Subject: Low mobile base for our robotics range

We build small robots and sell them through dealers to universities and system integrators. They keep asking for a low, flat, two-wheel-drive indoor base on which they can put their own arm, rack or cabinet. We expect to sell about 300 a year. It sits in the middle of the market: cost matters, but a base that comes back to the dealer costs us more.

It must carry 100 kg, placed about the middle of the deck, at up to 1.6 m/s, and run for 4 hours on a charge. It works on hard floors in labs, corridors and warehouses, with ramps of 8 degrees and sills or dips of 10 mm. Drips from above must do no harm (IP22). It should turn on the spot within an 850 mm circle, be no wider than 640 mm, and stay below 175 mm in height. We want at least 30 mm under the body on a level floor. Two people must be able to lift it, so keep it below 35 kg.

A red stop button has to bring the loaded base to rest within 1 m from full speed on the level, and a loss of power must do the same.

Our customers' superstructures are bolted down with M6 nuts for 8 mm profile slots, in two rows 230 mm apart. At the front we need a place for a small sensor with four M3 screws on a 42 mm square. Some buyers add four distance sensors at each end, which need 14 mm holes. The host computer needs 24 V at up to 5 A, CAN and RS232 at the tail. People should see a light when the base comes towards them.

Dealers do the service with ordinary hand tools. They should reach the battery and electronics from above, without turning the base over.

**Design reasoning**

**1. What the floor and the load ask for**

I take 30 kg for the base, so 130 kg rolls. On 8 degrees the slope pulls with 130 × 9.81 × sin 8° = 177 N. Rolling resistance at 2% adds 25 N, which makes about 200 N. The wheels must keep that grip in a 10 mm dip, loaded or empty.

**2. Driven wheels at mid-length, with cut corners**

Wheels at one end would sweep a circle of well over 1 m. At mid-length the base turns about its own centre. Even so, a square-cornered outline of 685 × 570 mm sweeps 2 × √(342.5² + 285²) = 891 mm, which is too much. The bumper tubes therefore turn each corner in two bends, of 60 and 30 degrees, and the circle shrinks to 761 mm. Four twin-wheel casters carry the ends.

**3. Keeping weight on the driven wheels**

- *All six supports fixed to the frame:* a dip under a driven wheel leaves it hanging.
- *Sprung driven wheels:* at friction 0.5, 200 N of thrust needs 400 N of spring force. The empty base weighs 294 N, so it would rise off its casters.
- *Chosen:* on each side the driven wheel and the front caster share one rigid swing arm without a spring. Its pin lies 90 mm ahead of the wheel axle and 95 mm behind the caster's swivel, so the load itself presses the wheel down.

Frame, battery and payload weigh about 1,180 N. Going forward, each pin takes 1,180 × 210/300/2 = 413 N. The wheel gets 70/160 of that, 180 N, plus about 30 N of the arm's own weight. Two wheels at 210 N need friction of about 200/420 = 0.48 on the ramp. A tall load shifts weight rearward there, but the thrust, 56 mm below the pin, gives each wheel back 100 × 56/160 = 35 N.

A 10 mm dip turns the arm by about 10/160 + 4.4/300 rad = 4.4 degrees. Rubber buffers end the swing at 6.2 degrees nose up and 6.4 degrees nose down.

**4. Motors inside the wheels**

Between the wheel and the electronics bay lie 59 mm. At the full 640 mm of width it would be 94 mm, still short for a 150 W motor with an inline gearbox. I put a gearless 24 V motor in each 121 mm wheel.

- Force: 2 × 6 N m / 0.0605 m = 198 N rated, with 15 N m peak per wheel.
- Speed: 1.6 m/s is 253 rpm.
- Axle: C45, 17 mm, bored for the cable. Two flats, clamped in an aluminium saddle, take the reaction torque. With 245 N, the wheel's load in reverse, at 46 mm from the saddle, the flattened section bears 11,300 N mm / 390 mm³ = 29 MPa.
- Rim and covers: turned from 6061-T6. Each cover holds a 6003 bearing and closes on an O-ring. The natural rubber tyre is vulcanised onto the rim.

**5. A pivot that does not depend on bent widths**

The arm has two pieces: a 4 mm steel rocker for the caster and a milled saddle for the wheel, joined by two M8 screws. A turned swing tube is pressed into the saddle and slides in the rocker's outer ear. It runs on two bronze bushes over a C45 pin. If all 413 N came on one bush, it would bear 413/(16 × 11) = 2.3 MPa.

A long screw draws the pin into a boss welded to the spine. Turned pieces alone therefore set the 0.4 mm of end play, and shims take up the welded frame's width.

**6. A welded sheet frame around a central bay**

At 300 a year, press tools for a pan are not worth their cost. Laser-cut and bent sheet places itself by tabs in slots and is welded in one fixture.

The backbone is a hat-shaped spine of 1.5 mm S235, 151 mm wide inside. With the whole load midway between pins and rear casters, bending is at most 1,180 × 300/4 = 88,500 N mm. The two webs alone have 5,250 mm³, so this bending gives them about 17 MPa; where pins and beams join, local stress is several times higher. Two 3 mm cross beams carry the rails' load out to the pivot pillars, and a third ties the webs at the rear.

**7. The height, layer by layer**

The wheel is 121 mm high and rises 10 mm. The deck's underside lies at 137.5 mm, its top at 139 mm, and the 16 mm rails end at 155 mm. The rails are 6063-T6 profiles with 8 mm slots, 230 mm apart. Their countersunk screws lie flush, so slot nuts slide over them.

**8. Service from above, and drips kept out**

A 375 × 170 mm hatch lies between the rails. Through it go the 24 V 15 Ah battery and a tray with servo driver, power board, controller and radio receiver. The hatch stands 1 mm proud on foam. A tongue seals its front seam and leads drips sideways, and holes in the spine's flanges drain the side seams. Cables pass through slit grommets.

Each motor cable is clamped on the arm and on the frame. The free loop between has a radius of about 37 mm, or 34 mm with the wheel fully raised, against the 30 mm that a moving 6 mm cable needs.

**9. Stopping without power**

The stop button drops the main relay and the brake relays. At rest these part the motors from the driver and short the windings, so a blown fuse has the same effect. At friction 0.6 the wheels hold 2 × 210 × 0.6 = 252 N. That gives 1.9 m/s² and 0.66 m at best, as long as the shorted motors brake up to this grip, which has to be worked out from their resistance and inductance. Braking also takes load off the wheels through the arm. With a low payload each keeps about 210/(1 + 0.6 × 56/160) = 174 N, and the base then needs 0.8 m.

**10. Outer pieces**

- Deck: 1.5 mm steel; skins: 1.2 mm steel with eight plugged 14 mm holes.
- Bumpers: 20 × 1.2 mm steel tube on milled aluminium blocks.
- Lamp funnel, sensor seat and rail caps: moulded ABS, for shapes that sheet cannot give.
- Tail panel: stop button, key switch, voltmeter, drive switch, charging socket and the host's outlet.

**Making**

- Laser and press brake: frame, rockers, deck, skins, hatch, tray. Caster nut holes close to bends are drilled afterwards.
- Lathe: pins, bosses, tubes, axles, hubs, rims, covers, lamp ring and eye.
- Mill: saddles, handles, bumper blocks.
- The frame is powder coated after welding.
- Bought: motor stators and magnets, bearings, bushes, casters, battery, driver, switches, latch, grommets, fasteners.

**Assembly**

1. Press in nuts and studs, weld the frame, coat it.
2. Build each motor. The rotor's bearing finds the axle before the magnets reach the stator.
3. Build each swing arm on the bench with its wheel.
4. Set the arms into the upturned frame; fit pins, shims, screws and casters.
5. Fit spacers, charge fuse, foam pads and cables, then deck, lamp, skins, bumpers, rails and tail panel.
6. Put in tray and battery through the hatch.

For service, two nuts free the battery strap. With the battery out and the leads unplugged, four screws free the tray, which rises 10 mm, slides 50 mm back and lifts out.

**Check against the brief**

| Target | Verdict |
|---|---|
| 100 kg | To be tested. With 2 mm sheet I estimate a local peak of about 170 MPa where cross beam meets pillar, against 235 MPa yield: thin for shocks. Beams and pillars are therefore 3 mm thick, which gives 170 × 2/3 = 113 MPa |
| 1.6 m/s | To be tested with a low battery; on the level 253 rpm takes only 25 N × 1.6 m/s = 40 W |
| 8 degree ramp | To be tested. Rated force is 198 N against 202 N, so a long climb runs slightly over the rating, full speed there exceeds 300 W, and grip needs friction 0.48, or 202/348 = 0.58 with the load 50 mm to the rear. With a 35 kg base the motors must be rated for 211 × 0.0605/2 = 6.4 N m each and 211 × 1.6 = 338 W together |
| 10 mm sills and dips | Swing suffices, 4.4 of 6.2 degrees. From standstill a square sill needs about 0.93 × 464 = 430 N at the front casters, more than the grip: missed. Even 100 mm casters would need 0.75 × 464 = 348 N, so we must ask the buyer whether a run-up will do. With a run-up: to be tested |
| 4 hours | 360 Wh allows 90 W on average, but a host at 5 A alone takes 120 W: missed. With 40 W at the wheels and an estimated 40 W for losses, electronics and held brakes, the battery needs more than 200 × 4/24 = 33 Ah. The present 170 mm pack would grow to 170 × 33/15 = 374 mm, too long for the 850 mm circle, so it needs denser cells and a slightly longer bay. With a smaller host, of at most 90 − 80 = 10 W: to be tested |
| IP22 | To be tested |
| 850 mm circle | Met as drawn, 761 mm; to be worked out again with the longer bay and the front casters in their new place |
| 640 mm width, 175 mm height | Met, 570 and 155 mm |
| 30 mm under the body | Met, 35 mm at the belly |
| 35 kg | About 30.4 kg as drawn. Larger battery, brakes and longer bay must together add less than 4.6 kg: to be weighed. With cells as heavy as now the battery alone adds 3 × 18/15 = 3.6 kg, so lighter cells or outer pieces have to be found |
| Stop within 1 m | 0.66 to 0.8 m calculated; to be tested. A load 100 mm to the rear leaves 139 N per wheel, and 0.8 × 210/139 = 1.2 m: missed. At 50 mm it is 0.96 m, without the relays' delay and the motors' weaker braking below 0.3 m/s, and hangs on the guessed friction: not shown. The new pins and casters must put more load on the wheels, and the test must include this load position |
| Slots, sensor screws, 14 mm holes | Met: 8.2 mm slots 230 mm apart, M3 on a 42 mm square, four 14 mm holes at each end |
| 24 V 5 A, CAN, RS232, front light | Provided; to be tested. The outlet passes on the battery's voltage, 29.4 V when full, so a host that needs a steady 24 V needs a converter. For a steady 5 A, fuse and outlet need a higher rating. In reverse no light shows: the tail needs a lamp too |
| Service from above | Met, with a hexagon key and an 8 mm socket, for the battery and the electronics on the tray, not for the boards inside lamp and wheels: the buyer has yet to say if the wheels' may be reached from below and the lamp's from the side, with bumper and front skin off; a superstructure that covers the hatch must come off first |
| Middle price, few returns | Not costed; to be done before release. Life isn't shown: fatigue of the pillars' welds has to be worked out, wear of bushes and tyres tested |

Two dangers have to go. There is no holding brake, so after a stop on 8 degrees the loaded base creeps at an estimated 0.25 m/s. With the base at 35 kg the slope pulls with 135 × 9.81 × sin 8° = 184 N, so with a margin of 1.5 each driven wheel needs a spring-applied brake of at least 1.5 × 184 × 0.0605/2 = 8.3 N m, for which room must be found. The frame stands on the two pins and the rear casters, so a 100 kg load centred more than 1,180 × 90/981 = 108 mm ahead of the middle tips it onto the nose buffers. A tall load does so sooner when braking or downhill, and a load far to the rear costs grip. Pins and front casters must move forward, the casters further, so that the wheels carry more load than now; how far has to be worked out, and tested with a tall load downhill. The manual must ask for a centre within 50 mm of the middle and no higher than this test allows.

The model that follows shows none of this yet. Brakes, motors, pins with casters, battery, host supply and tail lamp hold up its release, and their weight must fit into the 35 kg.

design.py (build123d, millimetres) builds the pieces and their assembly, and ends with product, the parts list, where each made piece names the folder of its shop programs. Its other words: bodies: what moves as one, the first standing still; joins: how the copies of a body hold; joints: a tree, each at 0 in the pose drawn; holds_by: the pair that keeps a setting, or hand, or load; stops: copies that meet at the end of a range; rolls: how it runs on the floor; cables: drawn only; order: each copy with the way it comes from, and how far; show: about six seconds of the product at work; along: threaded on before the wire is fixed; carries: the load of its use; yearly: how many are made in a year; spec: the ratings, loads, sizes and flows of such a product; turn: leaves its place by turning; drives: what moves each axis; tools: tool points with their payload. Part 1 of 3:

FILE: design.py
"""A low two-wheel indoor robot base. x forward, y left, z up; the origin is on the floor between the drive wheels."""
from math import acos, atan2, cos, degrees, hypot, radians, sin, sqrt, tan

from build123d import *


LENGTH, WIDTH, HEIGHT, TRACK = 685, 570, 155, 360
SIDES = (1, -1)  # left, right; also front, rear
SHEET, BEND_R = 1.5, 2
CLEAR = {2.2: 2.6, 2.5: 2.9, 3: 3.4, 4: 4.5, 5: 5.5, 6: 6.6, 8: 9}
COARSE = {2.2: 3, 4: 5.5}  # where a bent piece meets the welded chassis
COVERED_HOLE = 8  # the same, where another piece lies over the hole
CLINCH = {3: (4.2, 6.3, 1.5), 4: (5.4, 7.9, 2), 5: (6.4, 8.7, 2), 6: (8.7, 11, 4)}  # hole, body, height

# Deck
DECK_Z, BODY_Y, FLOOR_Z = 139, 255, 37
UNDER_DECK, WALL_Y = DECK_Z - SHEET, BODY_Y - SHEET
CREASE_X, SLOPE = 256, 25
NOSE_X, UNDERCUT = 326.5, 20
LIP, LIP_Y, LIP_GAP, CORNER_GAP = 11, 135, 0.8, 0.7
WALL_FOOT_X, WALL_TOP_X = 213, 234
LAMP_NOTCH = [(73, 57), (50.5, 26), (60, 17)]  # down the slope, across
BRIDGE_HOLES = [(x, s * 68) for x in (180, 228) for s in SIDES]
POST_HOLES = [(x, s * 243) for x in (-112, -143) for s in SIDES]
DRIP_HOLES, DRIP_D = [(-250.5, s * y) for y in (10, 44) for s in SIDES], 3.5

# Skins
SKIN_T, SKIN_LOW, SKIN_HIGH = 1.2, 38, 45
CORNER_R, CORNER_TURN, CORNER_LEAN = 40, 58, 12
CORNER_AXIS = Vector(218, BODY_Y - CORNER_R, 57)
SKIN_HOLES = [(143, 127), (203, 127), (203, 62)]
WINDOW_X, WINDOW_Z, WINDOW_L, WINDOW_H = 167, 104, 48, 24
PORT_D, PORT_RIM, SIDE_PANEL_Z, TRIM_T = 14, 18, 88, 1
END_PORT, CORNER_PORT = (100, 81), (194, 87)  # y, z

# Bumpers, handles and rails
TUBE_D, TUBE_WALL, BUMPER_Z, BUMPER_END, BUMPER_R, BUMPER_TURN = 20, 1.2, 47, 77, 50, 60
BUMPER_X, BUMPER_Y, BUMPER_CORNER = (LENGTH - TUBE_D) / 2, (WIDTH - TUBE_D) / 2, 257
BLOCK_X, BLOCK_L, BLOCK_H, BLOCK_T, BLOCK_PITCH, KEY_HOLE = 137, 60, 22, 14, 40, 10
BLOCK_SEAT, BLOCK_SEAT_D, DOWEL_X, DOWEL_D, DOWEL_L, DOWEL_OUT = 6, 8, 10, 4, 12, 5
HANDLE_L, HANDLE_W, HANDLE_T, HANDLE_Z, HANDLE_R, HANDLE_EDGE = 210, 27, 12, 127, 15, 5
GRIP_L, GRIP_W, HANDLE_PITCH, HANDLE_TAP = 110, 17, 160, 16
RAIL_L, RAIL_W, RAIL_H, RAIL_Y, RAIL_FLOOR = 400, 40, HEIGHT - DECK_Z, 115, 4.5
RAIL_HOLES, RAIL_SINK, RAIL_ACCESS = (-150, 100), 11.2, 11.5  # the heads lie flush, so that slot nuts pass over them
VOID_Y, VOID_W, VOID_H = 14.2, 8, 12
CAP_L, CAP_W, CAP_COLLAR, CAP_PEG, CAP_RIB = 15, 42, 6, 5, 0.2

# Hatch, sensor seat and tail panel
HATCH_REAR, HATCH_FRONT, HATCH_W, HATCH_GAP, HATCH_PROUD = -245, 130, 170, 0.6, 1
HATCH_Z = UNDER_DECK + HATCH_PROUD
TONGUE_L, TONGUE_W, TONGUE_REACH, TONGUE_LAP, TONGUE_DROP, TONGUE_SLOPE = 37, 149, 9, 14, HATCH_PROUD + 1.3, 10
FOAM_W, FOAM_T = 6, 2  # squeezed by a third between tongue and deck
GASKET_W, GASKET_T, GASKET_REAR, GASKET_Y = 5, 1.5, HATCH_REAR + 2, HATCH_W / 2 - 1  # squeezed by a third between hatch and chassis
RIB_ENDS, RIB_Y, RIB_W, RIB_H = (-226, 80), 62, 14, 12  # they keep the hatch flat on its gasket
LATCH_X, LATCH_CUT, LATCH_TRAVEL, LATCH_GRIP = -202, (40, 24), 6, 4.1
SEAT_REAR, SEAT_Y, SEAT_H, SEAT_BEVEL = 154, 60, 5, 10
SEAT_LAND = 1.2  # the bevel ends in a land that the mould can fill
PLATE_REAR, PLATE_FRONT, PLATE_Y, PLATE_T = 170, 249, 44, 3
SENSOR_HOLES = [(204 + a * 21, b * 21) for a in SIDES for b in SIDES]
PLATE_STUDS = [(x, s * 35) for x in (186, 238) for s in SIDES]
PANEL_HOLES = [(u, s * v) for u, v in ((9, 92), (68, 67)) for s in SIDES]  # down the slope, across (right is plus)
STOP_AT, KEY_AT, CHARGE_AT = (29, 0), (29, -50), (29, 50)
METER_AT, OUTLET_AT, KNOB_AT = (55, 0), (55, -50), (55, 50)
KEY_SWITCH_D, KEY_FLANGE, KEY_HOLES = 24, 6, [(a * 19 / 2, b * 24 / 2) for a in SIDES for b in SIDES]
BARREL_D, BARREL_FLATS, METER_FACE, METER_PITCH, CHARGE_BODY, CHARGE_PITCH = 16, 14, (12, 44), 58, (16, 24), 40

# Lamp
LAMP_Z, LAMP_X, LAMP_BACK, LAMP_ROOF = 87, 291, 282, 109
RING_D, RING_FACE_D, RING_L, EYE_D, EYE_SLOT = 64, 60, 7, 48, (40, 9, 3)
LAMP_STEPS, LAMP_STEP, LAMP_FLANK, LED_ROOM = 5, 5, 0.6, 5
LAMP_WALL, DRAFT = 2, 0.75
LAMP_BOARD, LAMP_PITCH, LAMP_FOOT, BOSS_D, BOSS_L, BOSS_PILOT = (88, 66), 78, (14, 46.5), 6, 11, 2.3  # foot: y, z
TONGUE_HOLES = [(55, s * 14) for s in SIDES]

# Chassis
PAN_GAP = 0.4  # to the deck's walls, for two coats and the scatter of two bent widths; the screws spring the walls together
TAB_W, TAB_L, TAB_PLAY = 10, 1.3, 0.2  # tabs in slots place every welded piece, and end just under the far face
PAN_Y, PAN_TOP, PAN_X, PAN_LIP_Y, PAN_LIP_Z = WALL_Y - PAN_GAP, FLOOR_Z + SHEET, 299.5, 145, 52
BELLY_X, BELLY_Z = 210, 35
SPINE_X, SPINE_Y, FLANGE_Y = 250, 77, 135
BAY_Y, BAY_Z = SPINE_Y - SHEET, BELLY_Z + SHEET
BRIDGE_X, KEEPER_X = 168, -232
GROMMET_D, MOTOR_GROMMET_D, TAIL_GROMMET, BULKHEAD_TABS, NOSE_TAB_Y = 34, 16, (48, 80), (55, 120), 55
VENTS, VENT_W, VENT_Z, VENT_L = range(26, 69, 6), 3, 100, 50  # a grille in the front bulkhead, away from the wheels' spray, for the electronics' heat and the buzzer
DRAINS, DRAIN_L = range(180, 202, 7), 110  # slots in the belly: drips and sound go out, air comes in
SEAM_DRAINS, SEAM_DRAIN_D = [(x, s * (HATCH_W / 2 + 1)) for x in range(-200, 121, 80) for s in SIDES], 4  # under the hatch's side seams, outside its gasket
SEAT_T, CASTER_SEAT_W, SEAT_TAB_X, SEAT_TAB_Y = 2.5, 74, 20, 91
PILLAR_T, PILLAR_W, PILLAR_Y, PILLAR_TAB = 3, 42, SPINE_Y + 2 * BAY_Y, 12
BEAM_W, BEAM_H, BEAM_AHEAD, TIE_X, TIE_Z = 30, 25, 4, -237, 100  # a beam lies ahead of its tabs, to clear the rail's nut
BEAM_Z = UNDER_DECK - SHEET - BEAM_H
WELL_REAR, WELL_STEP = -64, (-32, 118)  # the pan is open under wheel, arm and rocker

# Casters
CASTER_X, CASTER_Y, CASTER_H, TRAIL = 185, 168, 101.5, 25
CASTER_D, CASTER_W, CASTER_GAP, CASTER_PLATE_T = 75, 22, 7, 3.5
CASTER_WELLS = (146, 138)  # front, with room for the rocker's swing, and rear
CASTER_PLATE, CASTER_HOLES = (60, 92), [(a * 44.5 / 2, b * 76 / 2) for a in SIDES for b in SIDES]  # the 2-3/8 x 3-5/8 inch plate

# Suspension
# On each side the rocker with the front caster and the saddle with the drive wheel are screwed together into one swing arm, which turns on a pin between them.
# Wheel and caster share the pin's load by their levers, alike on the level, in a dip and on a sill; buffers end the swing with the wheel 10 mm up or down.
# The frame stands on the two pins and the rear casters, so the payload's centre belongs within 50 mm of the middle.
WHEEL_D = 121
AXLE_Z = WHEEL_D / 2
PIVOT_X, PIVOT_Y, PIVOT_Z, PIVOT_PLAY = 90, (SPINE_Y + PILLAR_Y) / 2, 56, 0.2
BUSH_D, BUSH_L, BUSH_FLANGE = 18, 11, 1
SADDLE_L, SADDLE_W, SADDLE_Y, SADDLE_TOP, SADDLE_BOSS, SADDLE_TAP, CLAMP_GAP, CAP_T = 48, 32, 118, 94, 17, 16, 0.5, 12
SADDLE_HOLES = [(a * 17, b * 10) for a in SIDES for b in SIDES]
ROCKER_T, ROCKER_R, ROCKER_EAR, SKIRT_H = 4, 4, 18, 22
ROCKER_IN, ROCKER_OUT = SADDLE_Y - SADDLE_W / 2 - ROCKER_T, PILLAR_Y - 6
ROCKER_TOP, ROCKER_REAR, ROCKER_FRONT = CASTER_H + ROCKER_T, PIVOT_X - 22, CASTER_X + 35
ARM_XS, ARM_Z, ARM_TAP, TAIL_END, TAIL_H = (40, 57), 70, 15, 17, 30  # two M8 screws hold the rocker's tail on the saddle
SWING_D, SWING_SEAT, SWING_BORE, SWING_PLAY, SWING_Y = 26, 24, 17, 0.1, SADDLE_Y + SADDLE_W / 2
SWING_ENDS = (ROCKER_IN - 1 - SWING_Y, ROCKER_OUT + 2 - SWING_Y)
PIVOT_BOSS_D, PIVOT_BOSS_L, FOOT_D, FOOT_T, SOCKET_D, SOCKET_L = 24, SWING_Y + SWING_ENDS[0] - BUSH_FLANGE - PIVOT_PLAY - BAY_Y, 34, 3, 16, 4
SHIM_D, SHIM_T, WASHER_T, ACCESS_D, ACCESS_UP = 28, 1, 3, 32, 5  # 0 to 2 mm of shims, as the welded frame needs; they go in by a hole in the pan's wall
PIN_D, PIN_BORE, PIN_HEAD_D, PIN_HEAD_Y, PIN_END_Y = 15.96, 8.4, 20, SWING_Y + SWING_ENDS[1] + BUSH_FLANGE + PIVOT_PLAY, PILLAR_Y + PILLAR_T + SHIM_T
PIN_L, PIN_HEAD_L = PIN_HEAD_Y - BAY_Y - PIVOT_BOSS_L + SOCKET_L, PIN_END_Y - PIN_HEAD_Y
BUFFER, NOSE_BUFFER, NOSE_BUFFER_X, BUFFER_TAP = (30, 30), (25, 20), 172, 8  # diameter, height

# Motor cables
# Each is clamped on the swing arm and under the spine's flange, and flexes only in the loop between. It is a drag-chain cable, for bends of 3 d fixed and 5 d moving.
MOTOR_CABLE_D, CABLE_BEND, CABLE_DIP = 6, 18, 20  # dip: degrees down from the axle to the first clamp
CLAMP_W, CLAMP_T, CLAMP_REACH, CLAMP_POST, CLAMP_TAP = 10, 1, 10, 10, 11
ARM_CLAMP, FLANGE_CLAMP = (25, 62), (16, 87)  # x, z; x, y
IN_CLAMP = Pos(CLAMP_REACH, 0, CLAMP_POST + CLAMP_T + MOTOR_CABLE_D / 2)

# Hub motors; z runs outward along the axle from the middle of the tyre
TYRE_W, TREADS, TREAD_DEPTH = 60, 10, 1.2
RIM_D, RIM_BORE, COVER_FLANGE, COVER_Z, CONE_D, CONE_TOP_D = 102, 90, 3, 44, 95, 78
COVER_PCD, COVER_SCREWS, COVER_SEAT_D, RIM_TAP, AXLE_HOLE = 96, 6, 6, 10, 18
MAGNET_Z, LEDGE_D, LEDGE_W = 23, 88, 1.5  # the magnet ring stops on a ledge in the rim
SPIGOT_Z, SPIGOT_BORE, SEAL_Z, SEAL_W, SEAL_D = 25, 84, 27.5, 2.1, 87.7
BEARING_BORE, BEARING_D, BEARING_W, BEARING_Z, RELIEF_D, END_FLOAT = 17, 35, 10, 31, 28, 0.3  # 6003-2RS C4
DISC_BORE, DISC_D, DISC_T = 46, 68, 0.6
SHOULDER_Z = BEARING_Z - END_FLOAT / 2
AXLE_END, FLATS_END = SADDLE_Y - SADDLE_W / 2 - TRACK / 2, SWING_Y - TRACK / 2
AXLE_BORE, AXLE_BORE_END, AXLE_FLATS, COLLAR_D = 8, -6, 14, 22.5
SADDLE_LOW, SADDLE_SLOT = AXLE_Z + CLAMP_GAP - AXLE_FLATS / 2, BEARING_BORE + 0.1
HUB_SEAT_D, HUB_SEAT_Z, WIRE_SLOT = 20, 3, (-16, 16, 6)  # slot: middle, length, width
KEY_W, KEY_L, KEY_Z, KEY_DEPTH, KEYWAY_TOP = 6, 14, 12, 3.5, 12.8  # DIN 6885
STATOR_BORE, STATOR_D, STACK, STACK_BACK, SLOTS, POLES, TOOTH_W = 40, 80, 40, -17, 27, 30, 3.6
STATOR_PIN_D, STATOR_PIN_L, STATOR_PIN_Z, STATOR_PIN_OUT = 3, 6, 19, 1.4  # it clocks the winding to the Hall sensors
HUB_FLANGE_D, HUB_CUP_D, HUB_BACK, HUB_PCD, HUB_TAP, WIRE_HOLE = 45, 32, -25, 38.5, 5.5, 6
HUB_FRONT, WIRE_Z = STACK_BACK + STACK, (HUB_BACK + STACK_BACK) / 2
HALL_D, HALL_BORE, BOARD_T, READER_R, WIRE_R, WIRE_ANGLE = 80, 24, 1.6, 29, 14, 120

# Battery and electronics
PACK_X, PACK_L, PACK_W, PACK_H = -101, 170, 120, 76
PACK_LEAD, PACK_SOCKET, GRAB_Y = (50, 32), (-42, 56), 40  # y and height of load lead and charging socket; y of the webbing handles
PAD_L, PAD_W, PAD_T, PAD_SQUEEZE = 130, 40, 5, 1.5
SIDE_PAD_T, SIDE_PAD_H, SIDE_PAD_X, SIDE_PAD_PLAY = 20, 50, 45, 0.5
PACK_Z = BAY_Z + PAD_T
STRAP_X, STRAP_FOOT, STRAP_STUD, STRAP_Z = PACK_L / 2 + 1, 22, 13, PACK_Z + PACK_H + PAD_T - PAD_SQUEEZE
TRAY_X, TRAY_L, TRAY_W, TRAY_T, SPACER_L, SPACER_TAP, EAR_T = 101, 156, 138, 2, 55, 14, 3
TRAY_Z = BAY_Z + SPACER_L
TRAY_TOP = TRAY_Z + TRAY_T
TRAY_POSTS = [(x, s * 63) for x in (45, 122) for s in SIDES]  # all four lie under the hatch
DRIVER_L, DRIVER_W, DRIVER_H, DRIVER_EAR = 151, 97, 52, 12
DRIVER_HOLES = [(a * 70, b * 42) for a in SIDES for b in SIDES]
DRIVER_PLUGS = {"supply": (26, 68), "left phases": (0, 68), "right phases": (-26, 68), "left sensors": (26, 52), "right sensors": (0, 52), "bus": (-26, 52)}  # y, z on its rear face
POWER_X, BOARD_X, BOARD_L, BOARD_W, STANDOFF_L = 56, 122, 64, 116, 10
BOARD_Z = TRAY_Z + STANDOFF_L
POWER_HOLES = [(a * 27.5, b * 54) for a in SIDES for b in SIDES]
BOARD_HOLES = [*POWER_HOLES, (-27.5, 0)]
STANDOFFS = [(middle + x, y) for middle, places in ((POWER_X, POWER_HOLES), (BOARD_X, BOARD_HOLES)) for x, y in places]
RADIO_AT, CHARGE_FUSE_AT = (167, -15), (-199, -46)
FUSE_EAR, FUSE_SEAT, HOLDER_H = 18, 6, 16
CLIP_XS, LANE, LANES = (-170, -50), 7, (112, 106, 100)  # the tail's cables run so far from the webs, at these heights
TAIL_LEADS = [{"key": (4.5, 50, 87), "meter": (3, 44, 73), "outlet": (5, 54, 78)},  # diameter, y and z in the left and the right grommet
              {"stop": (4, -42, 85), "knob": (3, -57, 80), "plus": (2.8, -52, 73), "minus": (2.8, -46, 73)}]
LAMP_WIRE_D, COAX_D, COAX_Y, CORE_GAP = 1.5, 1.2, -9, 0.8
EDGE_X, EDGE_PITCH, EDGE_STEP, STEP_Y = -20, 16.7, 8, 16.5  # the pins of the sockets along the power board's rear edge, which steps back for the brake relays
EDGE_SOCKETS = {name: (EDGE_X - EDGE_STEP * (k > 1), EDGE_PITCH * (2.5 - k)) for k, name in enumerate(("battery", "supply", "left motor", "left phases", "right motor", "right phases"))}
POWER_SOCKETS, FUSE_AT = {"supply": (-10, 32), "relay": (27.5, 27)}, (-8, 50)
SOCKETS = {"supply": (-26, 44.5), "key": (-26, 32), "relay": (-26, 14), "driver": (-26, -12), "stop": (-26, -39), "meter": (2, 46), "knob": (-15, -42),
           "outlet": (-4, 26), "lamp": (-4, -46), "radio": (26, -20)}  # all that are plugged in the bay lie under the hatch


def facing(origin, z_dir, x_dir=None):
    return Plane(origin=origin, x_dir=x_dir, z_dir=z_dir).location


def behind(place, depth):
    """The far side of a joint, for its nut."""
    return place * Pos(0, 0, -depth) * Rot(180, 0, 0)


def slope_z(x):
    return DECK_Z - (x - CREASE_X) * tan(radians(SLOPE))


def on_plane(plane, y, z):
    n, o = plane.z_dir, plane.origin
    return Vector(o.X - ((y - o.Y) * n.Y + (z - o.Z) * n.Z) / n.X, y, z)


ENDS = [Rot(0, 0, 0), Rot(0, 0, 180)]
NOSE = Plane((CREASE_X, 0, DECK_Z), (cos(radians(SLOPE)), 0, -sin(radians(SLOPE))), (sin(radians(SLOPE)), 0, cos(radians(SLOPE))))
TAIL = Plane(ENDS[1] * NOSE.location)
PANEL = TAIL.offset(SHEET)
END_FACE = Plane((NOSE_X, 0, slope_z(NOSE_X)), (0, 1, 0), (cos(radians(UNDERCUT)), 0, -sin(radians(UNDERCUT))))
AHEAD = Vector(cos(radians(CORNER_LEAN)), 0, -sin(radians(CORNER_LEAN)))
OUTWARD = AHEAD * sin(radians(CORNER_TURN)) + Vector(0, cos(radians(CORNER_TURN)), 0)
FACETS = [Plane(Vector(p.X, s * p.Y, p.Z), z_dir=(OUTWARD.X, s * OUTWARD.Y, OUTWARD.Z)) for p in [CORNER_AXIS + OUTWARD * CORNER_R] for s in SIDES]
LAMP = facing((0, 0, LAMP_Z), (1, 0, 0), (0, 1, 0))

# Each place of a screw lies under its head, with z toward the head.
SKIN_SCREWS = [facing((e * x, s * (BODY_Y + SKIN_T), z), (0, s, 0)) for s in SIDES for e in SIDES for x, z in SKIN_HOLES]
PORTS = [facing(on_plane(face.offset(SKIN_T), s * y, z), face.z_dir) for s, facet in zip(SIDES, FACETS) for face, (y, z) in ((END_FACE, END_PORT), (facet, CORNER_PORT))]
BLOCKS = [facing((e * BLOCK_X, s * BODY_Y, BUMPER_Z), (0, s, 0), (1, 0, 0)) for s in SIDES for e in SIDES]
BLOCK_HOLES = [block * Pos(a * BLOCK_PITCH / 2, 0, 0) for block in BLOCKS for a in SIDES]
BLOCK_DOWELS = [block * Pos(DOWEL_X, 0) for block in BLOCKS]
BUMPER_SEAT = BUMPER_Y - BODY_Y - sqrt((TUBE_D / 2 - TUBE_WALL) ** 2 - 4.25 ** 2)
HANDLE_SCREWS = [facing((a * HANDLE_PITCH / 2, s * WALL_Y, HANDLE_Z), (0, -s, 0)) for s in SIDES for a in SIDES]
RAIL_SCREWS = [Pos(x, s * RAIL_Y, DECK_Z + RAIL_FLOOR) for s in SIDES for x in RAIL_HOLES]
POST_SCREWS = [Pos(x, y, DECK_Z) for x, y in POST_HOLES]
BRIDGE_SCREWS = [Pos(x, y, DECK_Z) for x, y in BRIDGE_HOLES]
PANEL_SCREWS = [PANEL.location * Pos(u, v) for u, v in PANEL_HOLES]
CHARGE_SCREWS = [PANEL.location * Pos(CHARGE_AT[0], CHARGE_AT[1] + a * CHARGE_PITCH / 2, 2) for a in SIDES]
METER_SCREWS = [PANEL.location * Pos(METER_AT[0], METER_AT[1] + a * METER_PITCH / 2) for a in SIDES]
KEY_SCREWS = [PANEL.location * Pos(KEY_AT) * Pos(at) for at in KEY_HOLES]
TONGUE_SCREWS = [NOSE.location * Pos(u, v) for u, v in TONGUE_HOLES]
STRAP_STUDS = [Pos(PACK_X + e * (STRAP_X + STRAP_STUD), 0, BELLY_Z) for e in SIDES]
FUSE = Pos(*CHARGE_FUSE_AT, BAY_Z) * Rot(0, 0, 90)
BELLY_STUDS = [FUSE * Pos(a * FUSE_EAR, 0, -SHEET) for a in SIDES]
DRIVER_SCREWS = [behind(Pos(TRAY_X + x, y, TRAY_Z), EAR_T) for x, y in DRIVER_HOLES]
LAMP_SCREWS = [facing((PAN_X, s * LAMP_FOOT[0], LAMP_FOOT[1]), (1, 0, 0)) for s in SIDES]
LAMP_BOARD_SCREWS = [behind(LAMP * Pos(a * LAMP_PITCH / 2, 0), BOARD_T - LAMP_BACK) for a in SIDES]
CASTERS = [Pos(e * CASTER_X, s * CASTER_Y, 0) for e in SIDES for s in SIDES]
CASTER_SCREWS = [behind(caster * Pos(x, y, CASTER_H), CASTER_PLATE_T) for caster in CASTERS for x, y in CASTER_HOLES]
PIVOTS = [facing((PIVOT_X, 0, PIVOT_Z), (0, s, 0), (1, 0, 0)) for s in SIDES]
WHEELS = [facing((0, s * TRACK / 2, AXLE_Z), (0, s, 0), (-s, 0, 0)) for s in SIDES]
BUFFERS, NOSE_BUFFERS = [[behind(Pos(x, s * SADDLE_Y, UNDER_DECK), 0) for s in SIDES] for x in (0, NOSE_BUFFER_X)]
ARM_SCREWS = [facing((x, s * ROCKER_IN, ARM_Z), (0, -s, 0)) for s in SIDES for x in ARM_XS]
ARM_CLAMPS = [facing((ARM_CLAMP[0], s * ROCKER_IN, ARM_CLAMP[1]), (0, -s, 0), (-sin(radians(CABLE_DIP)), 0, -cos(radians(CABLE_DIP)))) for s in SIDES]
FLANGE_CLAMPS = [facing((FLANGE_CLAMP[0], s * FLANGE_CLAMP[1], UNDER_DECK - SHEET), (0, 0, -1), (0, s, 0)) for s in SIDES]
SADDLES = [Pos(0, s * SADDLE_Y, 0) for s in SIDES]
SEATS = [Pos(-CASTER_X, s * CASTER_Y, CASTER_H) * end for s, end in zip(SIDES, ENDS)]
PILLARS = [Pos(PIVOT_X, s * PILLAR_Y, 0) * end for s, end in zip(SIDES, ENDS)]
STATOR_PIN = facing((STATOR_BORE / 2, 0, STATOR_PIN_Z), (1, 0, 0))
COVER_HOLES = [Rot(0, 0, 360 * k / COVER_SCREWS) * Pos(COVER_PCD / 2, 0) for k in range(COVER_SCREWS)]
HUB_HOLES = [Rot(0, 0, 60 + 120 * k) * Pos(HUB_PCD / 2, 0) for k in range(3)]
MOTOR_GROMMETS = [facing((FLANGE_CLAMP[0] - CLAMP_W / 2 - CABLE_BEND, s * (SPINE_Y - SHEET / 2), (clamp * IN_CLAMP).position.Z), (0, s, 0)) for s, clamp in zip(SIDES, FLANGE_CLAMPS)]
TAIL_GROMMETS = [facing((SHEET / 2 - SPINE_X, s * TAIL_GROMMET[0], TAIL_GROMMET[1]), (1, 0, 0), (0, 1, 0)) for s in SIDES]
LAMP_GROMMET = LAMP * Pos(0, 0, SPINE_X - SHEET / 2)
BASE = (Align.CENTER, Align.CENTER, Align.MIN)
HANG = (Align.CENTER, Align.CENTER, Align.MAX)


def outline(*corners):
    """A polygon. A corner given as (x, y, r) is rounded."""
    with BuildSketch() as shape:
        Polygon(*[c[:2] for c in corners], align=None)
        for x, y, *r in corners:
            if r:
                fillet(shape.vertices().sort_by_distance((x, y, 0))[0], r[0])
    return shape.sketch


def across(*half):
    """An outline that is symmetric about the x axis."""
    return outline(*half, *[(x, -y, *r) for x, y, *r in reversed(half)])


def upright(*half):
    """An outline that is symmetric about the y axis."""
    return outline(*half, *[(-x, y, *r) for x, y, *r in reversed(half)])


def oblong(x0, x1, y0, y1, *r):
    return outline((x0, y0, *r), (x1, y0, *r), (x1, y1, *r), (x0, y1, *r))


def strip(points, t=SHEET, r=BEND_R):
    """The section of a bent sheet. The points run along one face, with the metal on their left."""
    ways = [(Vector(b) - Vector(a)).normalized() for a, b in zip(points, points[1:])]
    near, far = [], []
    for point, before, after in zip(points, [ways[0], *ways], [*ways, ways[-1]]):
        other = Vector(point) + Vector(0, 0, 1).cross(before + after) * (t / (1 + before.dot(after)))
        turn = before.cross(after).Z
        radii = [(), ()] if abs(turn) < 1e-6 else [(r + t,), (r,)] if turn > 0 else [(r,), (r + t,)]
        near.append((*point, *radii[0]))
        far.append((other.X, other.Y, *radii[1]))
    return outline(*near, *reversed(far))


def cut(sketch, reach=300):
    extrude(sketch, reach, both=True, mode=Mode.SUBTRACT)


def holes(places, d, reach=8):
    with Locations(*places):
        Cylinder(d / 2, 2 * reach, mode=Mode.SUBTRACT)


def slots(places, long, wide):
    """Room for tabs: long runs along each place's x."""
    with Locations(*places):
        Box(long + TAB_PLAY, wide + TAB_PLAY, 8, mode=Mode.SUBTRACT)


def tabs(places, long, wide):
    """Each stands on its place, along z."""
    with Locations(*places):
        Box(long, wide, TAB_L, align=BASE)


def drilled(places, d, depth, core, spare=2.0):
    """Blind holes down z from each place: d for the depth, then the drill's own hole and its point."""
    section = outline((0, 1), (d / 2, 1), (d / 2, -depth), *([(core / 2, -depth), (core / 2, -depth - spare)] if core < d else []), (0, -depth - spare * (core < d) - 0.3 * core))
    for place in places:
        revolve(place * Plane.XZ.location * section, Axis(place), mode=Mode.SUBTRACT)


def turned(*corners, mode=Mode.ADD):
    revolve(Plane.XZ * outline(*corners), Axis.Z, mode=mode)


def skin_y(x, z, gap):
    """How far out the inside of the skin lies at the corner, less a gap."""
    ahead, r, turn = (Vector(x, 0, z) - CORNER_AXIS).dot(AHEAD), CORNER_R - gap, radians(CORNER_TURN)
    return CORNER_AXIS.Y + (sqrt(r * r - ahead * ahead) if ahead < r * sin(turn) else (r - ahead * sin(turn)) / cos(turn))


# ---------------------------------------------------------------- Body

def deck_corner():
    """What the skin's corner takes off the slope."""
    edge = [(u, skin_y(p.X, p.Z, CORNER_GAP)) for u in (0, 7, 14.5, 74) for p in [NOSE.from_local_coords((u, 0, 0))]]
    with BuildSketch() as corner:
        with BuildLine():
            ThreePointArc(*edge[:3])
            Polyline(edge[2], edge[3], (edge[3][0], LIP_Y), (95, LIP_Y), (95, BODY_Y), (0, BODY_Y), edge[0])
        make_face()
        mirror(about=Plane.XZ)
    return corner.sketch


def make_deck():
    edge_x = NOSE_X - LIP_GAP
    lip = (edge_x - LIP * sin(radians(UNDERCUT)), slope_z(edge_x) - LIP * cos(radians(UNDERCUT)))
    half = [lip, (edge_x, slope_z(edge_x)), (CREASE_X, DECK_Z)]
    level_y, crease_y = BODY_Y - SHEET - BEND_R, skin_y(CREASE_X, DECK_Z, CORNER_GAP)
    with BuildPart() as deck:
        extrude(Plane.XZ * strip(half + [(-x, z) for x, z in reversed(half)]), level_y, both=True)
        for end in (NOSE, TAIL):
            cut(end * deck_corner(), 20)
        for e in SIDES:
            for s in SIDES:
                cut(outline((e * (CREASE_X - 5), s * level_y), (e * (CREASE_X - 1.5), s * crease_y), (e * CREASE_X, s * crease_y), (e * CREASE_X, s * level_y)))
        with BuildPart():
            extrude(Plane.YZ * strip([(BODY_Y, FLOOR_Z), (BODY_Y, DECK_Z), (-BODY_Y, DECK_Z), (-BODY_Y, FLOOR_Z)]), WALL_TOP_X, both=True)
            extrude(Plane.XZ * upright((WALL_FOOT_X, FLOOR_Z, 3), (WALL_TOP_X, DECK_Z - 12), (WALL_TOP_X, DECK_Z)), BODY_Y, both=True, mode=Mode.INTERSECT)
        cut(NOSE * across((95, LAMP_NOTCH[0][1]), *LAMP_NOTCH), 20)
        cut(Plane.XY * oblong(HATCH_REAR - HATCH_GAP, HATCH_FRONT + HATCH_GAP, -HATCH_W / 2 - HATCH_GAP, HATCH_W / 2 + HATCH_GAP, 6))
        cut(TAIL * across((14, 80, 4), (42, 80, 4), (57, 61, 4), (67.5, 61, 2)), 8)
        holes(POST_SCREWS + BRIDGE_SCREWS, COARSE[4])
        holes(SKIN_SCREWS + RAIL_SCREWS, COVERED_HOLE)
        with BuildSketch(*BLOCKS):
            SlotCenterToCenter(BLOCK_PITCH, COVERED_HOLE)
        extrude(amount=-SHEET, mode=Mode.SUBTRACT)
        holes([Pos(x, y, DECK_Z) for x, y in PLATE_STUDS], CLEAR[4] + 0.3)
        holes([Pos(x, y, DECK_Z) for x, y in DRIP_HOLES], DRIP_D)
        holes(HANDLE_SCREWS, CLEAR[6])
        holes(PANEL_SCREWS, CLINCH[4][0])
        holes(TONGUE_SCREWS, COARSE[2.2])
    return deck.part


def make_rear_skin():
    """Both ends are one wrap of sheet: drawn at the front, and turned round for the rear."""
    side = outline((119.5, DECK_Z, 3), (104.5, 67, 5), (162.5, 67, 4), (181, SKIN_LOW, 2), (273, SKIN_LOW), (278, SKIN_HIGH),
                   (NOSE_X + 10, SKIN_HIGH), (NOSE_X + 10, slope_z(NOSE_X + 10)), (CREASE_X, DECK_Z))
    with BuildPart(mode=Mode.PRIVATE) as room:
        extrude(Plane.XY * oblong(100, NOSE_X + 40, -BODY_Y, BODY_Y), HEIGHT)
        for face in (END_FACE, *FACETS):
            split(bisect_by=face, keep=Keep.BOTTOM)
        folds = [e for e in room.edges() if 10 < e.center().Z < HEIGHT - 10 and e.center().X > 150]
        fillet([e for e in folds if abs(e.center().Y) > CORNER_AXIS.Y], CORNER_R)
        fillet([e for e in room.edges() if 10 < e.center().Z < HEIGHT - 10 and abs(e.center().Y) < LIP_Y + 40], BEND_R)
        extrude(Plane.XZ * side, WIDTH, both=True, mode=Mode.INTERSECT)
    wrap = [f for f in room.faces() if abs(f.normal_at().Y) > 0.01 or f.normal_at().dot(END_FACE.z_dir) > 0.999]
    lean = WINDOW_H / 2 * tan(radians(CORNER_LEAN))
    window = outline(*[(WINDOW_X + a * WINDOW_L / 2 + b * lean, WINDOW_Z + b * WINDOW_H / 2, 5) for a, b in ((-1, -1), (1, -1), (1, 1), (-1, 1))])
    with BuildPart() as skin:
        thicken(wrap, SKIN_T)
        cut(Plane.XZ * window)
        holes(SKIN_SCREWS, COARSE[4])
        holes(PORTS, PORT_D)
    return skin.part


def make_front_skin():
    with BuildPart() as skin:
        add(make_rear_skin())
        cut(END_FACE * upright((107, 4), (101, -8.5, 3), (53, -8.5, 2), (27.5, -53, 3)), 8)
    return skin.part


def make_side_panel():
    with BuildPart() as panel:
        extrude(upright((100, 30, 2), (84, -30, 2)), TRIM_T)
    return panel.part


def make_nose_trim():
    with BuildPart() as trim:
        extrude(across((41.5, 30), (74, 71), (74, LAMP_NOTCH[0][1]), *LAMP_NOTCH[:2]), TRIM_T)
    return trim.part


def bumper_path():
    shoulder = BUMPER_Y - (BUMPER_X - BUMPER_CORNER) * tan(radians(BUMPER_TURN))
    half = [(BUMPER_END, BUMPER_Y), (BUMPER_CORNER, BUMPER_Y), (BUMPER_X, shoulder)]
    return half + [(x, -y) for x, y in reversed(half)]


def make_bumper():
    with BuildPart() as bumper:
        with BuildLine() as path:
            FilletPolyline(*bumper_path(), radius=BUMPER_R)
        with BuildSketch(Plane((BUMPER_END, BUMPER_Y, 0), z_dir=(1, 0, 0))):
            Circle(TUBE_D / 2)
            Circle(TUBE_D / 2 - TUBE_WALL, mode=Mode.SUBTRACT)
        sweep(path=path.wire())
        places = [Pos(0, 0, -BUMPER_Z) * place for place in BLOCK_HOLES]
        holes([place * Pos(0, 0, BUMPER_Y - BODY_Y - TUBE_D / 2) for place in places], CLEAR[5], TUBE_D / 2)
        holes([place * Pos(0, 0, BUMPER_Y - BODY_Y + TUBE_D / 2) for place in places], KEY_HOLE, TUBE_D / 2)
    return bumper.part


def make_bumper_block():
    with BuildPart() as block:
        Box(BLOCK_L, BLOCK_H, BLOCK_T, align=BASE)
        holes([facing((0, 0, BUMPER_Y - BODY_Y), (1, 0, 0))], TUBE_D, BLOCK_L)
        holes([Pos(a * BLOCK_PITCH / 2, 0) for a in SIDES], CLEAR[5], BLOCK_T)
        with Locations((0, 0, BLOCK_T)):  # a screw and a dowel of its own hold it while the bumper goes on
            CounterBoreHole(CLEAR[4] / 2, BLOCK_SEAT_D / 2, BLOCK_T - BLOCK_SEAT)
        holes([Pos(DOWEL_X, 0)], DOWEL_D, BLOCK_T)
    return block.part


def handle_plan():
    x, g = HANDLE_L / 2, GRIP_L / 2
    return outline((-x, 0), (-g, 0), (-g, GRIP_W, HANDLE_R), (g, GRIP_W, HANDLE_R), (g, 0), (x, 0), (x, HANDLE_W, HANDLE_R), (-x, HANDLE_W, HANDLE_R))


def make_handle():
    with BuildPart() as handle:
        extrude(Plane.YZ * across((0, HANDLE_T / 2), (HANDLE_W, HANDLE_T / 2, HANDLE_EDGE)), HANDLE_L / 2, both=True)
        extrude(handle_plan(), HANDLE_T, both=True, mode=Mode.INTERSECT)
        drilled([facing((a * HANDLE_PITCH / 2, 0, 0), (0, -1, 0)) for a in SIDES], 6, HANDLE_TAP, 5)
    return handle.part


def rail_section():
    """A 16 x 40 profile whose slot takes the M6 nuts of the slot 8 series."""
    with BuildSketch() as section:
        add(upright((RAIL_W / 2, 0, 1), (RAIL_W / 2, RAIL_H, 1), (4.1, RAIL_H, 0.5), (4.1, RAIL_H - 2.5, 0.5), (8.2, RAIL_H - 2.5, 0.5), (8.2, RAIL_FLOOR, 1.5)))
        with Locations(*[(s * VOID_Y, RAIL_H / 2) for s in SIDES]):
            SlotOverall(VOID_H, VOID_W, rotation=90, mode=Mode.SUBTRACT)
    return section.sketch


def make_rail():
    with BuildPart() as rail:
        extrude(Plane.YZ * rail_section(), RAIL_L / 2, both=True)
        holes([Pos(x, 0, RAIL_H) for x in RAIL_HOLES], RAIL_ACCESS, 4)
        with Locations(*[(x, 0, RAIL_FLOOR) for x in RAIL_HOLES]):
            CounterSinkHole(CLEAR[5] / 2, RAIL_SINK / 2, counter_sink_angle=90)
    return rail.part


def make_rail_cap():
    """A collar flares from the rail's width to a crease, and from there the cap slopes to the deck."""
    with BuildPart() as cap:
        loft([Plane.YZ.offset(x) * oblong(-y, y, z0, z1) for x, y, z0, z1 in ((0, RAIL_W / 2, 0.25, RAIL_H - 0.1), (CAP_COLLAR, CAP_W / 2, 0.15, RAIL_H), (CAP_L, CAP_W / 2 - 0.15, 0.3, 2.5))], ruled=True)
        extrude(across((-1, CAP_W / 2 + 0.2), (CAP_L, CAP_W / 2 + 0.2, 2.5)), RAIL_H + 1, both=True, mode=Mode.INTERSECT)
        for s in SIDES:  # hollow pegs with crush ribs
            y = s * VOID_Y
            loft([Plane.YZ.offset(x) * oblong(y - VOID_W / 2 + less, y + VOID_W / 2 - less, (RAIL_H - VOID_H) / 2 + less, (RAIL_H + VOID_H) / 2 - less, VOID_W / 2 - less - 0.01) for x, less in ((0, -0.02), (-CAP_PEG, 0.02))])
            loft([Plane.YZ.offset(x) * oblong(y - VOID_W / 2 - proud, y + VOID_W / 2 + proud, RAIL_H / 2 - 0.5, RAIL_H / 2 + 0.5) for x, proud in ((0, CAP_RIB), (1.5 - CAP_PEG, CAP_RIB - 0.04), (-CAP_PEG, -0.05))], ruled=True)
            loft([Plane.YZ.offset(x) * oblong(y - wide, y + wide, z0, z1, r) for x, wide, z0, z1, r in ((-CAP_PEG, 3, 3, 13, 2.5), (5.5, 2.85, 3.15, 12.85, 2.4), (9.3, 2.75, 3.25, 8.2, 2.4), (11.5, 1.5, 3.5, 5.3, 0.85))], ruled=True, mode=Mode.SUBTRACT)
        loft([Plane.YZ.offset(x) * oblong(-y, y, z0, z1) for x, y, z0, z1 in ((0, 9.6, 2, RAIL_H - 2), (5, 9.5, 2.1, RAIL_H - 2.1), (11, 9.4, 2.2, 4.8))], ruled=True, mode=Mode.SUBTRACT)
        loft([Plane.YZ.offset(x) * oblong(-y, y, -1, 6) for x, y in ((CAP_L - 1.5, 8.5), (CAP_L, 10.5))], mode=Mode.SUBTRACT)
    return cap.part


def make_hatch():
    with BuildPart() as hatch:
        extrude(oblong(HATCH_REAR, HATCH_FRONT, -HATCH_W / 2, HATCH_W / 2, 5.5), SHEET)
        with Locations((LATCH_X, 0)):
            Box(*LATCH_CUT, 10, mode=Mode.SUBTRACT)
    return hatch.part


def make_hatch_tongue():
    """It hooks under the deck, and leads what drips through the front seam out to the spine's webs, past the electronics."""
    heel = TONGUE_REACH - TONGUE_L
    knee = heel + TONGUE_LAP
    with BuildPart() as tongue:
        extrude(Plane.XZ * strip([(TONGUE_REACH, -TONGUE_DROP), (knee + TONGUE_DROP / tan(radians(TONGUE_SLOPE)), -TONGUE_DROP), (knee, 0), (heel, 0)]), TONGUE_W / 2, both=True)
        extrude(oblong(heel, TONGUE_REACH, -TONGUE_W / 2, TONGUE_W / 2, 2), 10, both=True, mode=Mode.INTERSECT)
    return tongue.part


def make_hatch_rib():
    with BuildPart() as rib:
        extrude(Plane.YZ * strip([(0, -RIB_H), (0, 0), (-RIB_W, 0)]), (RIB_ENDS[1] - RIB_ENDS[0]) / 2, both=True)
    return rib.part


def plate_plan(gap=0.0):
    rear, y = PLATE_REAR - gap, PLATE_Y + gap
    return across((rear + 4, 21 - gap), (rear, 26 - gap), (rear, y, 4), (PLATE_FRONT + gap, y, 4))


def seat_hollows():
    top_y, level = SEAT_Y - SEAT_BEVEL, Plane.XY.offset(DECK_Z)
    with BuildPart() as hollows:
        for s in SIDES:
            loft([level * oblong(SEAT_REAR + 8, CREASE_X - 8, s * (PLATE_Y + 2.5), s * (SEAT_Y - 6)), level.offset(2.4) * oblong(SEAT_REAR + 12, CREASE_X - 9, s * (PLATE_Y + 3), s * (top_y - 0.5))])
        loft([NOSE.offset(-2) * across((-4, 56), (14, 56), (26, 40), (26, 26), (10, 22)), NOSE.offset(2.4) * across((-3, 49.5), (9, 49.5), (17, 38), (17, 27), (7, 23))])
    return hollows.part


def make_sensor_seat():
    top_y, past = SEAT_Y - SEAT_BEVEL, 20
    mitre = Plane(NOSE.origin, z_dir=NOSE.x_dir + Vector(1, 0, 0))
    level = Plane.XY.offset(DECK_Z)
    with BuildPart() as seat:
        with BuildPart():
            loft([level.offset(z) * across((SEAT_REAR + less, SEAT_Y - less, r), (CREASE_X + past, SEAT_Y - less)) for z, less, r in ((0, 0, 8), (SEAT_LAND, 0.04, 8), (SEAT_H, SEAT_BEVEL, 4))], ruled=True)
            split(bisect_by=mitre, keep=Keep.BOTTOM)
        with BuildPart():
            sections = ((0, SEAT_Y, 15, (30, 42), 5), (SEAT_LAND, SEAT_Y - 0.04, 14.3, (29.3, 41.9), 5), (SEAT_H, top_y, 10, (19, 39.2), 4))
            loft([NOSE.offset(z) * across((-past, y), (u, y, r), (*tip, r)) for z, y, u, tip, r in sections], ruled=True)
            split(bisect_by=mitre, keep=Keep.TOP)
        extrude(level.offset(SEAT_H - PLATE_T) * plate_plan(0.4), SEAT_H, mode=Mode.SUBTRACT)
        loft([level.offset(2) * across((SEAT_REAR, 34), (PLATE_REAR, 19)), level.offset(SEAT_H) * across((SEAT_REAR, 38), (PLATE_REAR + 3, 20))], mode=Mode.SUBTRACT)
        loft([NOSE.offset(1.5) * across((13, 18, 2), (32, 22)), NOSE.offset(SEAT_H) * across((10, 20, 3), (32, 25))], mode=Mode.SUBTRACT)
        add(seat_hollows(), mode=Mode.SUBTRACT)
        holes([Pos(x, y, DECK_Z) for x, y in PLATE_STUDS], CLEAR[4])
        holes([Pos(x, y, DECK_Z) for x, y in SENSOR_HOLES], CLEAR[4])
    return seat.part


def make_sensor_plate():
    with BuildPart() as plate:
        extrude(plate_plan(), PLATE_T)
        holes([Pos(at) for at in SENSOR_HOLES], 3)
    return plate.part


def barrel_section(play=0.0):
    with BuildSketch() as section:
        Circle((BARREL_D + play) / 2)
        Rectangle(BARREL_FLATS + play, 2 * BARREL_D, mode=Mode.INTERSECT)
    return section.sketch


def make_tail_panel():
    with BuildPart() as panel:
        extrude(across((2.5, 98, 3), (23, 104, 8), (75.5, 72, 3)), -SHEET)
        holes([Pos(at) for at in PANEL_HOLES], CLEAR[4])
        with BuildSketch():  # flats keep the barrels from turning
            with Locations(STOP_AT, OUTLET_AT, KNOB_AT):
                add(barrel_section(0.3))
        extrude(amount=-SHEET, mode=Mode.SUBTRACT)
        holes([Pos(KEY_AT)], KEY_SWITCH_D + 0.3)
        holes([Pos(KEY_AT) * Pos(at) for at in KEY_HOLES], CLEAR[2.5])
        holes([Pos(METER_AT[0], a * METER_PITCH / 2) for a in SIDES], CLEAR[2.2])
        holes([Pos(CHARGE_AT[0], CHARGE_AT[1] + a * CHARGE_PITCH / 2) for a in SIDES], CLINCH[3][0])
        for at, (long, wide) in ((METER_AT, METER_FACE), (CHARGE_AT, CHARGE_BODY)):
            with Locations(at):
                Box(long + 0.4, wide + 0.4, 10, mode=Mode.SUBTRACT)
    return panel.part


# ---------------------------------------------------------------- Lamp

def lamp_corners(k):
    """Half the width and the height of the mouth's foot, and the height of its widest place."""
    return 17.6 + 2.5 * k, 56.6 - 0.3 * k, 92 + 2.3 * k


def aerial_place(k=2, up=24):
    """On the outside of a step's right flank."""
    foot, low, _ = lamp_corners(k)
    along = Vector(0, -LAMP_FLANK, 1).normalized()
    corner = Vector(LAMP_X + k * LAMP_STEP - LAMP_WALL, -foot, low)
    return facing(corner + along * up, Vector(1, 0, 0).cross(along), (1, 0, 0)) * Pos(0, 0, LAMP_WALL) * Rot(0, -DRAFT, 0) * Pos(LAMP_STEP / 2, 0)


def lamp_step(k, wall=0.0):
    """The funnel's mouth after k steps: it opens from nearly round to a shield."""
    foot, low, knee = lamp_corners(k)
    wide = foot + LAMP_FLANK * (knee - low)
    with BuildSketch() as mouth:
        add(upright((foot, low, 16 - 3 * k), (wide, knee, (20, 13, 8, 5, 3)[k]), (wide - 10 - 1.4 * k, LAMP_ROOF + 0.3 * (k - 2), 1)))
        if wall:
            offset(amount=wall)
    return Plane.YZ.offset(LAMP_X + k * LAMP_STEP - wall) * mouth.sketch


def lamp_mouth():
    with BuildPart() as mouth:
        for k in range(LAMP_STEPS):
            extrude(lamp_step(k), 40, taper=-DRAFT)
    return mouth.part


def lamp_front(back=20):
    """Side view of what lies behind the deck, the skin and the nose pan's lip."""
    under, skin, lip = NOSE.offset(-SHEET), END_FACE.offset(-0.5), PAN_X - SHEET
    corner = under.intersect(skin).intersect(Plane.XZ)
    top, low = under.from_local_coords((0, 0, 0)), on_plane(skin, 0, PAN_LIP_Z + 1)
    return Plane.XZ * outline((top.X - back, 0), (lip, 0), (lip, PAN_LIP_Z + 0.3), (low.X, low.Z), (corner.X, corner.Z), (top.X, top.Z), (top.X - back, top.Z))

def lamp_blank():
    """The funnel as it is moulded."""
    grow, (foot_y, foot_z), lip = 40 * tan(radians(DRAFT)), LAMP_FOOT, PAN_X - SHEET
    seat, lens, face = RING_D / 2 + 0.2, RING_FACE_D / 2 + 0.2, LAMP_X - LAMP_BACK
    with BuildPart() as funnel:
        for k in range(LAMP_STEPS):
            extrude(lamp_step(k, LAMP_WALL), 40, taper=-DRAFT)
        loft([NOSE.offset(-SHEET) * across((46, 28), (76, 54)), NOSE.offset(-SHEET - LAMP_WALL) * across((47, 28), (76, 53))])
        collar = outline((seat + 0.1, 0), (seat + 1.6, 0), (seat + 1.6 + grow, 40), (lens - grow, 40), (lens, face), (lens, RING_L), (seat, RING_L))
        revolve(LAMP * Pos(0, 0, LAMP_BACK) * Plane.XZ.location * collar, Axis(LAMP))
        with BuildSketch(Plane.YZ.offset(LAMP_BACK)):  # bosses for the board
            with Locations(*[(s * LAMP_PITCH / 2, LAMP_Z) for s in SIDES]):
                Circle(BOSS_D / 2)
        with BuildSketch(Plane.YZ.offset(lip - BOSS_L)):  # bosses for the nose pan's lip
            with Locations(*[(s * foot_y, foot_z) for s in SIDES]):
                Circle(BOSS_D / 2)
        with BuildSketch(Plane.YZ.offset(lip - 2.5)):  # apron
            add(oblong(-foot_y - 5, foot_y + 5, foot_z - 5, foot_z + 15, 3))
        with BuildSketch(Plane.YZ.offset(LAMP_X)):  # ribs for the deck's screws
            for _, y in TONGUE_HOLES:
                add(oblong(y - 1.9, y + 1.9, LAMP_ROOF, DECK_Z))
        extrude(amount=40, taper=-DRAFT)
        extrude(lamp_front(), LAMP_BOARD[0], both=True, mode=Mode.INTERSECT)
        add(lamp_mouth(), mode=Mode.SUBTRACT)
        holes([LAMP * Pos(0, 0, LAMP_BACK)], 2 * lens, face)
        with Locations(*[behind(place, BOARD_T) for place in LAMP_BOARD_SCREWS], *[behind(place, SHEET + BOSS_L) * Rot(180, 0, 0) for place in LAMP_SCREWS]):
            Cone(BOSS_PILOT / 2 + 0.05, BOSS_PILOT / 2 - 0.07, BOSS_L, align=BASE, mode=Mode.SUBTRACT)
    return funnel.part


def make_lamp_funnel():
    with BuildPart() as funnel:
        add(lamp_blank())
        holes(TONGUE_SCREWS, 1.7, 12)
    return funnel.part


def ring_profile():
    r, face, bore = RING_D / 2, LAMP_X - LAMP_BACK, EYE_D / 2 + 0.1
    return [(r - 1.5, 0), (r, 0), (r, RING_L), (RING_FACE_D / 2, RING_L), (RING_FACE_D / 2, face), (bore, face), (bore, LED_ROOM), (r - 1.5, LED_ROOM)]


def make_lamp_ring():
    with BuildPart() as ring:
        turned(*ring_profile())
    return ring.part


def eye_profile():
    r, face = EYE_D / 2, LAMP_X - LAMP_BACK
    return [(0, 3), (r - 4, 3), (r - 4, 0), (r - 1.5, 0), (r - 1.5, 3), (r + 1, 3), (r + 1, LED_ROOM), (r, LED_ROOM), (r, face), (0, face)]


def make_lamp_eye():
    face, (long, wide, deep) = LAMP_X - LAMP_BACK, EYE_SLOT
    with BuildPart() as eye:
        turned(*eye_profile())
        with BuildSketch(Plane.XY.offset(face)):
            SlotOverall(long, wide)
        extrude(amount=-deep, mode=Mode.SUBTRACT)
    return eye.part


def make_lamp_board():
    with BuildPart() as board:
        extrude(oblong(-LAMP_BOARD[0] / 2, LAMP_BOARD[0] / 2, -LAMP_BOARD[1] / 2, LAMP_BOARD[1] / 2, 3), BOARD_T)
        holes([Pos(a * LAMP_PITCH / 2, 0) for a in SIDES], 3.2)
    return board.part


# ---------------------------------------------------------------- Chassis

def seat_tabs():
    """Into the pan's wall, and up into the spine's flange."""
    return ([facing((a * SEAT_TAB_X, PAN_Y - SHEET - CASTER_Y, SEAT_T / 2), (0, 1, 0), (1, 0, 0)) for a in SIDES],
            [Pos(a * (CASTER_SEAT_W - SEAT_T) / 2, SEAT_TAB_Y - CASTER_Y, UNDER_DECK - SHEET - CASTER_H) for a in SIDES])


def pillar_tabs():
    return [behind(Pos(a * (PILLAR_W - PILLAR_T) / 2, PILLAR_TAB, PAN_TOP), 0) for a in SIDES]


def bulkhead_tabs(e):
    return [facing((e * (SPINE_X - SHEET / 2), s * BAY_Y, z), (0, s, 0), (0, 0, 1)) for s in SIDES for z in BULKHEAD_TABS]


def nose_tabs():
    return [behind(Pos(SPINE_X - SHEET / 2, s * NOSE_TAB_Y, PAN_TOP), 0) for s in SIDES]


def make_floor_pan():
    post = [x for x, _ in POST_HOLES]
    post_rear, post_front, post_y = min(post) - 12, max(post) + 12, POST_HOLES[0][1] - 9
    wall_top, flat_y, flat_x = UNDER_DECK - 4.5, PAN_Y - SHEET - BEND_R, PAN_X - SHEET - BEND_R
    notch_x, notch_z, end_x = HANDLE_PITCH / 2 + 9, HANDLE_Z - 9, WALL_TOP_X - 4
    wall = outline((-WALL_FOOT_X, FLOOR_Z), (WALL_FOOT_X, FLOOR_Z), (WALL_FOOT_X, FLOOR_Z + 12), (end_x, wall_top, 3), (notch_x, wall_top, 2), (notch_x, notch_z, 3),
                   (-notch_x, notch_z, 3), (-notch_x, wall_top, 2), (post_front, wall_top), (post_front, UNDER_DECK), (post_rear, UNDER_DECK), (post_rear, wall_top),
                   (-end_x, wall_top, 3), (-WALL_FOOT_X, FLOOR_Z + 12))
    with BuildPart() as pan:
        extrude(Plane.YZ * strip([(-post_y, UNDER_DECK), (-PAN_Y, UNDER_DECK), (-PAN_Y, FLOOR_Z), (PAN_Y, FLOOR_Z), (PAN_Y, UNDER_DECK), (post_y, UNDER_DECK)]), WALL_TOP_X, both=True)
        extrude(Plane.XZ * wall, BODY_Y, both=True, mode=Mode.INTERSECT)
        for x0, x1, z0, z1 in ((-100, 67, 52, 108), (124, 190, 60, 115), (-190, -112, 60, 90)):
            cut(Plane.XZ * oblong(x0, x1, z0, z1, 10))
        extrude(Plane.XY.offset(FLOOR_Z) * across((-flat_x, skin_y(flat_x, FLOOR_Z, 2.5)), (-WALL_FOOT_X - 14, flat_y, 20), (0, flat_y)), SHEET)
        extrude(Plane.XZ * strip([(-PAN_X, PAN_LIP_Z), (-PAN_X, FLOOR_Z), (0, FLOOR_Z)]), PAN_LIP_Y, both=True)
        belly_x, belly_y, (step_x, step_y) = BELLY_X + TAB_PLAY, SPINE_Y + TAB_PLAY, WELL_STEP
        cut(Plane.XY.offset(FLOOR_Z) * across((-belly_x, belly_y), (step_x, belly_y), (step_x, step_y, 6), (WELL_REAR, step_y, 10), (WELL_REAR, PILLAR_Y, 14), (PAN_X, PILLAR_Y)), 4)
        for pair, well in zip((CASTERS[:2], CASTERS[2:]), CASTER_WELLS):
            holes([caster * Pos(0, 0, FLOOR_Z) for caster in pair], well, 4)
        holes(SKIN_SCREWS + POST_SCREWS + BLOCKS, CLINCH[4][0], 5.5)
        holes(BLOCK_HOLES, CLINCH[5][0], 4)
        holes(BLOCK_DOWELS, DOWEL_D + 0.3, 4)
        holes([Pos(0, 0, ACCESS_UP) * pivot * Pos(0, 0, PAN_Y) for pivot in PIVOTS], ACCESS_D)
        slots([seat * tab for seat in SEATS for tab in seat_tabs()[0]], TAB_W, SEAT_T)
        slots([pillar * tab for pillar in PILLARS for tab in pillar_tabs()], PILLAR_T, TAB_W)
    return pan.part


def make_nose_pan():
    """The floor ahead of the rockers; its lip carries the lamp."""
    belly_x, well_x, web_y = BELLY_X + TAB_PLAY, ROCKER_FRONT + 3, SPINE_Y + SHEET
    with BuildPart() as pan:
        extrude(Plane.XZ * strip([(belly_x, FLOOR_Z), (PAN_X, FLOOR_Z), (PAN_X, PAN_LIP_Z)]), PAN_LIP_Y, both=True)
        extrude(across((belly_x, web_y), (well_x, web_y, 3), (well_x, PAN_LIP_Y), (PAN_X, PAN_LIP_Y)), PAN_LIP_Z, mode=Mode.INTERSECT)
        holes([caster * Pos(0, 0, FLOOR_Z) for caster in CASTERS[:2]], CASTER_WELLS[0], 4)
        slots(nose_tabs(), SHEET, TAB_W)
        holes(LAMP_SCREWS, CLEAR[3])
    return pan.part
